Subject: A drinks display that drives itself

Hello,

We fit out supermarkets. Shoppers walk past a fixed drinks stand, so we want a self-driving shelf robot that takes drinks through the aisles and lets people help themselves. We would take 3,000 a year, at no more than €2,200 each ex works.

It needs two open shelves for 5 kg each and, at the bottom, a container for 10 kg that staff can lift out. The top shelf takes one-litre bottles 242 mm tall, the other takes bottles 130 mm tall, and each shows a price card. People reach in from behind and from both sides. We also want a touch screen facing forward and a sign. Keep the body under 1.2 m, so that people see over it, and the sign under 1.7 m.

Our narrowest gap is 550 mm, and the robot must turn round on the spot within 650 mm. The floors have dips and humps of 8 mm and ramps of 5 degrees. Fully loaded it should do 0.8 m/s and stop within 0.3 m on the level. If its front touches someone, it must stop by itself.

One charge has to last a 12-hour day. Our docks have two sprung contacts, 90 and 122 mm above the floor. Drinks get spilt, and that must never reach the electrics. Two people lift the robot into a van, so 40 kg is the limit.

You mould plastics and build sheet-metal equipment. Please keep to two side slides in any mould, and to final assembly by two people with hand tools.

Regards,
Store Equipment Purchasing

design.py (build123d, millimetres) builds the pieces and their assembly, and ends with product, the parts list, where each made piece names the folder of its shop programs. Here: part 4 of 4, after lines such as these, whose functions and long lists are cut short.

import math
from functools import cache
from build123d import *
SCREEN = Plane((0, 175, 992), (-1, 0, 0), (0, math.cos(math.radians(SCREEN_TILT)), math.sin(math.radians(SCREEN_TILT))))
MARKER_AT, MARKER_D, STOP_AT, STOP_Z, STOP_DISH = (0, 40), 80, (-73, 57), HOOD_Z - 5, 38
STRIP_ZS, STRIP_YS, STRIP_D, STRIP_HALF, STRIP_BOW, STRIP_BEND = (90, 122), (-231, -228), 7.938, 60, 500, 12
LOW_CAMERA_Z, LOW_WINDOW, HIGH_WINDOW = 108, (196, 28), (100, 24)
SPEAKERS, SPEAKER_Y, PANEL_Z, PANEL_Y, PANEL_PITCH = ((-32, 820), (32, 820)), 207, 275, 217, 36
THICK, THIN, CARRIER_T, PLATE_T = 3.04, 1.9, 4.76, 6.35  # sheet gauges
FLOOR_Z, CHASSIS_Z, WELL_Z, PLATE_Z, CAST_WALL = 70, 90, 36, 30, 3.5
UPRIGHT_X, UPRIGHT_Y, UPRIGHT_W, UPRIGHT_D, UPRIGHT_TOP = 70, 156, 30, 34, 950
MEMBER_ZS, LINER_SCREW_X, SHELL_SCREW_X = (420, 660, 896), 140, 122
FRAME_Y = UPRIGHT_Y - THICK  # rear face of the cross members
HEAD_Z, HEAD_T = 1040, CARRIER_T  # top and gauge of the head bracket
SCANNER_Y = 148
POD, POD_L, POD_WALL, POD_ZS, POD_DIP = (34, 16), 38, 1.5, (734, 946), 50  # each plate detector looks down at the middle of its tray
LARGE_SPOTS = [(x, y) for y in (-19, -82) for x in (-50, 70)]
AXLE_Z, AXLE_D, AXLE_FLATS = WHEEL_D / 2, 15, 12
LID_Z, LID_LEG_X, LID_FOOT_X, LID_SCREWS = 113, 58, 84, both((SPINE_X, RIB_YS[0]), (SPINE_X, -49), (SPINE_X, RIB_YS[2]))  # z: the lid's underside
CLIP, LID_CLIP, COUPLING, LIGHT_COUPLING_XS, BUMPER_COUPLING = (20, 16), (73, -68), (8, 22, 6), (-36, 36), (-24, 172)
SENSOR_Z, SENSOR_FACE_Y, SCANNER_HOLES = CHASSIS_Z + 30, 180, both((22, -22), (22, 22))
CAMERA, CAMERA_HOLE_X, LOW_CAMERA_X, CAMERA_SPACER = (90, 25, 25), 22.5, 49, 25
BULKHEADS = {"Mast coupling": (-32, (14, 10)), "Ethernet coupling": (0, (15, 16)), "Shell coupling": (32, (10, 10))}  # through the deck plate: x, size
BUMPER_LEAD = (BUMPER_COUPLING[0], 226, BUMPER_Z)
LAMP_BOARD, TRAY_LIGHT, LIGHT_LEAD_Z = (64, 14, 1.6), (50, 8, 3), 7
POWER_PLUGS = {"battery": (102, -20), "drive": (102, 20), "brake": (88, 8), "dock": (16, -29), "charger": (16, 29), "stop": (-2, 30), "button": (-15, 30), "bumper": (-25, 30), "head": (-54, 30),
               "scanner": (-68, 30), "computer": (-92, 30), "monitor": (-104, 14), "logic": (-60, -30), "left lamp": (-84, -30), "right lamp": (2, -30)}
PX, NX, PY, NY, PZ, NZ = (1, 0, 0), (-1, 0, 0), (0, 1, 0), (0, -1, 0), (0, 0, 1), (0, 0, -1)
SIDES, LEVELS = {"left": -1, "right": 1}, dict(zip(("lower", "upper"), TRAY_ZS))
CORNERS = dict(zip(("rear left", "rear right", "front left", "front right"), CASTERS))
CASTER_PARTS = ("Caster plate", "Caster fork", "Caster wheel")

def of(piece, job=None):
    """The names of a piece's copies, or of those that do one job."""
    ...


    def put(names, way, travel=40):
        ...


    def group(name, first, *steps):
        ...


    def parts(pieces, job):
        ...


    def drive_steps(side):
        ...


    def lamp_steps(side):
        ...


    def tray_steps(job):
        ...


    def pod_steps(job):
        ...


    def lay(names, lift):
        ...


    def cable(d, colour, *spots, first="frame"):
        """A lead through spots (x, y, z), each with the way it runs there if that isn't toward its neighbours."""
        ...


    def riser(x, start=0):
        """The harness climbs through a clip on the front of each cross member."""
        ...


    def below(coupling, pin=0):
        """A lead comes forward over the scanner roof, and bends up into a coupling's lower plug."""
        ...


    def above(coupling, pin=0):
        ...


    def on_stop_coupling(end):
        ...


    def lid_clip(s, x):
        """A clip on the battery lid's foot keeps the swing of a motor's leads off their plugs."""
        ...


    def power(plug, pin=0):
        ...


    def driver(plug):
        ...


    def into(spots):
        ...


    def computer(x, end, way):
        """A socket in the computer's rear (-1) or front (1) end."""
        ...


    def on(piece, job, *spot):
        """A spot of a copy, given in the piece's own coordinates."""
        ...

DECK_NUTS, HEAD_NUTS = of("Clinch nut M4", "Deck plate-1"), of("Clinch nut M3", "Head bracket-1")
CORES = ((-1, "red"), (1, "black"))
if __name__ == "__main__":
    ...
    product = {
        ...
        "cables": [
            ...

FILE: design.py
            *(lead for side, s in SIDES.items() for lead in (
                cable(4, "black", (s * 108, 2, AXLE_Z, (-s, 0, 0)), (s * 91, 0, 86), (s * 86, -14, 106), (s * 75, -36, 106), *lid_clip(s, -2), (s * 70, -94, 114), (s * 65, -92, 196, PZ), (s * 64, -104, 213, NY),
                      *into(driver(f"{side} motor")), first=f"{side} arm"),
                cable(3, "grey", (s * 108, -2, AXLE_Z, (-s, 0, 0)), (s * 94, -10, 82), (s * 90, -20, 102), (s * 80, -40, 103), *lid_clip(s, 2), (s * 78, -94, 112), (s * 79, -100, 184, PZ), (s * 78, -124, 202), (s * 68, -160, 202),
                      *into(driver(f"{side} sensors")), first=f"{side} arm"),
                *(cable(1.5, colour, *power(f"{side} lamp", u), (POWER_PLUGS[f"{side} lamp"][0] + u, -162, 154), (s * 88 + u, -150, 168), on("Lamp board", side, s * u, 0, -22), on("Lamp board", side, s * u, 0, 0))
                  for u, colour in CORES),
                cable(3, "black", computer(s * 10, 1, PY), (s * 12, 88, 123), (s * 12, 112, 108), (s * 12, SENSOR_FACE_Y, LOW_CAMERA_Z, PY)),
                *(cable(1.5, colour, on("Head computer", "", -s * 29 - u, -27, 5), (s * 32 + u, 180, 950), (s * 40 + u, 172, 900), (s * 36 + u, 174, 845), (s * 32 + 4 * u, SPEAKER_Y - 15, 820, PY)) for u, colour in CORES),
            )),
            *(cable(3, colour, (u * (STRIP_HALF - 13), -192.6, z, (-u, 0, 0)), (u * 30, -192, z + 12), (u * 14 - 16, -194, 142 + 2 * u), (-60, -198, 144 + 2 * u), (-80 + 2 * u, -196, 158), (-60, -196, 172 - 2 * u), (-8, -192, 168 - 2 * u),
                    *into(power("dock", 2.5 * u))) for u, colour, z in zip((-1, 1), ("black", "red"), STRIP_ZS)),
            cable(4, "black", *power("computer"), (-85, -102, 152), (-50, -84, 140), computer(-32, -1, PY)),
            cable(3, "grey", *power("monitor"), (-98, -114, 158), (-52, -82, 147), computer(-27, -1, PY)),
            cable(3, "grey", *driver("bus"), (-10, -160, 202), (-38, -114, 202), (-36, -100, 176), (-14, -82, 136), computer(-10, -1, PY)),
            cable(3, "black", *power("scanner"), (-64, -102, 150), (-58, -60, 140), (-57, 50, 136), (-45, 92, 138), (-12, SCANNER_Y - 28, 136, PY)),
            cable(3, "black", computer(30, 1, PY), (22, 90, 132), (12, SCANNER_Y - 28, 136, PY)),
            cable(2, "black", *power("bumper"), (-30, -102, 148), (-54, -76, 130), (-54, 0, 126, PY), (-54, 70, 124), (-36, 98, 106), (-24, 140, 95), (-24, 188, 91.5, PY), (-24, 202, 79, NZ), (*on("Coupling", "Chassis-1", 0, -COUPLING[1] / 2, 3), NY)),
            cable(2, "black", (*on("Coupling", "Chassis-1", 0, COUPLING[1] / 2, 3), NY), (-24, 152, 56, NZ), (-20, 172, 40), (4, 198, 36), (36, 206, 45), (8, 204, 56), (-22, 202, 48), (*BUMPER_LEAD, PY)),
            # The base's harness ends under the deck plate's couplings
            cable(3, "yellow", *power("stop"), (-4, -102, 156), (-6, -94, 195, PZ), (-16, -78, 228), (-28, 0, 214), *below("Mast coupling", 3)),
            cable(4, "red", *power("head"), (-50, -102, 158), (-42, -94, 195), (-36, -78, 228), (-36, 0, 214), *below("Mast coupling", -3)),
            cable(4, "blue", computer(10, -1, NY), (12, -84, 148), (10, -94, 198), (4, -76, 227), (0, 0, 214), *below("Ethernet coupling")),
            cable(2.5, "grey", *power("button"), (-14, -103, 168), (4, -102, 196), (20, -80, 228), (28, 0, 214), *below("Shell coupling", -2)),
            cable(4, "red", *power("charger"), (18, -103, 168), (24, -94, 200), (34, -78, 228), (35, 0, 214), *below("Shell coupling", 2)),
            # The mast's harness, the hood's lead and the shell's
            cable(3, "yellow", *above("Mast coupling", -3), (-20, 160, 345), *riser(-7)[:-2], (-12, 166, 730), (-38, 156, 840), on_stop_coupling(-1)),
            cable(4, "red", *above("Mast coupling", 3), (-14, 160, 345), *riser(-3.5), (-6, 178, 950), on("Head computer", "", 8, -27, 5)),
            cable(4, "blue", *above("Ethernet coupling"), (0, 160, 345), *riser(0.5), (4, 178, 950), on("Head computer", "", -4, -27, 5)),
            cable(3, "yellow", on_stop_coupling(1), (-54, 143, 955), (-70, 116, 1002), (-73, 80, 1015), (*STOP_AT, STOP_Z - 33)),
            *(cable(d, colour, *above("Shell coupling", 2 * s), (27 + 6 * s, 153, 307), (13 + 13 * s, 175, 292), (s * PANEL_PITCH / 2, PANEL_Y - 20, PANEL_Z, PY))
              for s, d, colour in ((-1, 2.5, "grey"), (1, 4, "red"))),
            cable(3, "black", (12, UPRIGHT_Y + CAMERA_SPACER, MEMBER_ZS[-1], NY), (13, 168, 912), (16, 180, 950), on("Head computer", "", -16, -27, 5)),
            cable(2, "black", on("Head computer", "", 18, -27, 5), (-17, 174, 970), on("Screen", "", 15, -29, -5.5)),
            cable(3, "black", (15, MARKER_AT[1], HEAD_Z + 6, PX), (30, 56, 1047), (28, 105, 1050), (40, 132, 1040), on("Head computer", "", -42, 14, 5)),
            *(cable(2, "grey", on("Plate detector", job, 0, 0, 2.5), (0, 146, z, PY), (0, UPRIGHT_Y + 1, z, PY), (x, 168, z + 10), *riser(3.4, z), *way, on("Head computer", "", -x, -27, 5))
              for job, z, x, way in zip(LEVELS, POD_ZS, (8, 12), ([(8, 176, 948)], []))),
            *(lead for (job, z), x, lane, loop in zip(LEVELS.items(), LIGHT_COUPLING_XS, (5.2, 7.2), (((-16, 178, 506), (-34, 188, 470), (-48, 184, 520)), ((18, 176, 770), (30, 186, 690), (44, 184, 624)))) for u, colour in CORES for lead in (
                cable(1.2, colour, (*on("Tray light", job, u, 0, 0), PY), (u, 152, z + LIGHT_LEAD_Z, PY), *((a + u, b, c) for a, b, c in loop), (x + u, 160, 612), (x + u, FRAME_Y - 3, MEMBER_ZS[1] - COUPLING[1] / 2, PZ)),
                cable(1.2, colour, (x + u, FRAME_Y - 3, MEMBER_ZS[1] + COUPLING[1] / 2, PZ), (x + u, 161, 694), (lane + u, 168, 790), *riser(lane + 0.5 * u, MEMBER_ZS[1]), (lane + u + 20, 172, 945), on("Head computer", "", -18 - lane - u, -27, 5)),
            )),
            cable(2.5, "green", *power("battery"), (112, -164, 158), (120, -160, 134), (102, -157, 108), (80, -152, 106), (*LID_SCREWS[1], CHASSIS_Z + THIN + 2, NZ)),  # bonds the frame to the battery's minus
            cable(1.2, "black", on("Aerial", "", -15, 0, 0), (-62, 164, 986), on("Head computer", "", 49, 0, 5)),
        ],
        "order": [
            {"put": ["Chassis-1"]},
            put(of("Front post") + of("Rear post"), PZ), put(of("Screw M6x35", "posts"), NZ),
            *(put(parts(CASTER_PARTS, f"front {side}"), NZ, 80) for side in SIDES), put(of("Screw M6x12", "casters"), NZ, 20),
            *drive_steps("left"), *drive_steps("right"), put(of("Screw M5x12", "bridges"), PZ),
            put(of("Brake resistor") + parts(("Coupling", "Small grommet"), "Chassis-1"), NZ, 60), put(of("Screw M4x12", "resistor") + of("Screw M4x12", "rebound"), NZ),
            put(of("Standoff M4x40") + of("Standoff M4x35", "strap") + of("Standoff M4x10", "skirt"), NZ),
            group("lid", of("Battery lid"), put(parts(("Clinch nut M4", "Clinch standoff M4x12"), "Battery lid-1"), NZ), put(of("Cable clip", "Battery lid-1"), PZ)),
            put(["@lid"], PZ, 80), put(of("Screw M4x8", "lid"), PZ),
            put(of("Standoff M4x60") + of("Standoff M4x35", "boards") + of("Standoff M4x30", "sensors"), PZ),
            put(of("Computer"), PZ, 60), put(of("Screw M4x6", "computer"), PZ),
            # The base's harness is plugged into the power board while that lies open, before the driver board covers it
            put(of("Power board"), PZ), put(of("Standoff M4x50"), PZ), put(of("Driver board"), PZ), put(of("Screw M4x8", "boards"), PZ),
            group("sensors", of("Sensor bracket"), put(of("Scanner"), PZ), put(of("Screw M3x6", "scanner"), NZ), put(of("Depth camera", "low"), PY), put(of("Screw M3x6", "cameras"), NY)),
            put(["@sensors"], PZ, 80), put(of("Screw M4x8", "sensors"), PZ),
            *(group(f"strip {k + 1}", [strip], put(of("Nut M8", "outer")[2 * k:2 * k + 2], PY)) for k, strip in enumerate(of("Charging strip"))),
            group("contacts", of("Contact holder"), put(["@strip 1"], NY), put(["@strip 2"], NY), put(of("Nut M8", "inner"), PY), put(of("Cable lug"), PY), put(of("Nut M8", "lug"), PY)),
            group("rear skirt", of("Rear skirt"), put(["@contacts"], PY, 60), put(of("Tapping screw 4.2x16", "holder"), PY)),
            group("front skirt", of("Front skirt"), put(of("Low window"), NY), put(of("Bumper"), PY)),
            lamp_steps("left")[0], lamp_steps("right")[0], group("collar", of("Collar"), lamp_steps("left")[1], lamp_steps("right")[1]),
            put(["@collar"], PZ, 140), put(of("Screw M4x8", "collar"), PZ),
            # The mast is screwed together on the bench. It then stands on all four posts, located by the pilots of the front ones
            # The base's harness is plugged into its couplings from the front, between the uprights
            group("mast", of("Deck plate"), put(DECK_NUTS[:1], PX), put(DECK_NUTS[1:2], NX), put(DECK_NUTS[2:], NZ), put(parts(BULKHEADS, "") + of("Standoff M4x10", "covers"), PZ),
                  put(of("Service socket"), NX), put(of("Panel nut", "Service socket"), PX), put(of("Main switch"), PX), put(of("Panel nut", "Main switch"), NX),
                  put(of("Upright"), PY), put(of("Screw M5x12", "deck plate"), NY), put(of("Post spacer"), NZ), put(of("Scanner roof"), NZ), put(of("Screw M6x16", "uprights"), NZ)),
            put(["@mast"], PZ, 80), put(of("Washer M6"), PZ), put(of("Screw M6x75") + of("Screw M6x16", "deck plate"), PZ, 85),
            *(group(f"member {k + 1}", [member], put(parts(("Clinch nut M4", "Cable clip"), member), PY)) for k, member in enumerate(of("Cross member"))),
            group("high camera", of("Depth camera", "high"), put(of("Standoff M3x25"), NY), put(["@member 3"], NY), put(of("Screw M3x8"), NY)),
            put(["@member 1"], NY), put(["@member 2"], NY), put(["@high camera"], NY, 80), put(of("Screw M5x12", "members") + of("Coupling", "Cross member-2") + of("Stop coupling"), NY),
            pod_steps("upper"), pod_steps("lower"),
            group("head", of("Head bracket"), put(HEAD_NUTS[:2], NZ), put(HEAD_NUTS[2:] + of("Small grommet", "Head bracket-1"), PY),
                  put(of("Marker camera"), PZ), put(of("Screw M3x10", "marker"), PZ), put(["@upper pod"], NY), put(of("Screw M3x10", "upper"), NY),
                  put(of("Standoff M3x8"), SCREEN.z_dir), put(of("Head computer"), SCREEN.z_dir), put(of("Screw M3x6", "head computer"), SCREEN.z_dir)),
            put(["@head"], NY, 80), put(of("Screw M5x14", "head"), NY),
            lay(of("Band"), 50), put(of("Screw M4x8", "band"), PZ),
            # Shell and hood bring short leads, which are plugged into their couplings from the open rear, before deck and liner go in
            group("shell", of("Shell"), put(of("High window") + of("Speaker"), NY), put(of("Power button") + of("Charger socket"), PY), put(of("Panel nut", ""), NY), put(of("Aerial"), -SCREEN.z_dir)),
            put(["@shell"], PY, 260), put(of("Screw M4x8", "shell"), PZ), put(of("Tapping screw 4.2x16", "shell"), NY),
            group("hood", of("Hood"), put(of("Marker window"), PZ), put(of("Stop button body") + of("Stop button head"), PZ, 60), put(of("Stop button nut"), NZ, 60)),
            put(["@hood"], PZ, 100), put(of("Tapping screw 4.2x16", "hood"), NZ),
            group("screen", of("Bezel"), put(of("Screen"), SCREEN.z_dir)), put(["@screen"], SCREEN.z_dir), put(of("Tapping screw 2.9x9.5", "bezel"), -SCREEN.z_dir, 15),
            *(put(of(piece, job), (s, 0, 0)) for side, s in SIDES.items() for piece, job in (("Side hatch", side), ("Screw M4x8", f"{side} hatch"))),
            lay(of("Deck"), 110), put(of("Sealing screw M4x8"), PZ, 130),
            group("lower carrier", of("Tray carrier", "lower"), put(of("Carrier seal", "lower"), PZ)),
            group("upper carrier", of("Tray carrier", "upper"), put(of("Carrier seal", "upper"), PZ), put(parts(("Clinch nut M3", "Small grommet"), "Tray carrier-2"), PY), put(["@lower pod"], NY), put(of("Screw M3x10", "lower"), NY)),
            put(["@lower carrier"], NY, 80), put(["@upper carrier"], NY, 80), put(of("Screw M5x14", "carriers"), NY),
            # The tray lights are plugged in while the liner hangs on the carriers, a hand's width from home
            group("liner", of("Liner"), put(of("Tray light"), NY)), put(["@liner"], NY, 400), put(of("Screw M4x8", "liner"), NY, 70),
            # Battery, bottom plate and skirts come off with the body in place. Behind the rear skirt lie the fuses and plugs; each skirt's lead has a loop, and is plugged in before the skirt goes home
            group("battery", of("Battery"), put(["Battery foam-1"], NZ), put(["Battery foam-2"], PZ), put(of("Battery strap"), NZ)), put(["@battery"], NZ, 120), put(of("Screw M4x8", "strap"), NZ),
            {"put": of("Battery plug"), "path": [[0, 30, 0], [0, 0, -60]]}, put(of("Bottom plate"), NZ, 60), put(of("Screw M4x12", "plate"), NZ),
            *({"put": [skirt], "path": [[0, slant, -12], [0, y, 0]]} for skirt, slant, y in (("@front skirt", 0, 260), ("@rear skirt", -2, -260))), put(of("Screw M4x8", "skirt"), NZ),
            *tray_steps("upper"), *tray_steps("lower"), lay(of("Back stop"), 80), *(lay([pad], 80) for pad in of("Pad")), lay(of("Tub"), 53),
            group("sign", of("Pole"), put(of("Sign"), PY)), put(["@sign"], PX, 80), {"put": of("Pole tie"), "in_place": "tied"},
            group("carton", of("Carton"), *(put(list(pair), PZ, 100) for pair in zip(of("Small bottle", "boxed"), of("Small bottle cap", "boxed")))), lay(["@carton"], 80),
            *(lay(list(pair), 80) for pair in zip(of("Small bottle", "lower"), of("Small bottle cap", "lower"))),
            *({"put": list(pair), "path": [[0, 0, 3], [0, LARGE_SPOTS[-1][1] - y - 1, 0], [0, 0, 300]]} for (_, y), *pair in zip(LARGE_SPOTS, of("Large bottle"), of("Large bottle cap"))),
            put(of("Price card"), NY),
        ],
        "show": [
            {"move": {"roll": 700}, "seconds": 2},
            {"light": True, "seconds": 0.6},
            {"move": {f"{corner} swivel": 180 for corner in CORNERS}, "seconds": 0.6},
            {"move": {"roll": 0}, "seconds": 2},
            {"move": {"stop": 4}, "seconds": 0.4},
        ],
        "spec": {"grams": 36000, "size": [None, 468, None], "volts": 25.9, "watts": 35, "run_hours": 12},
    }
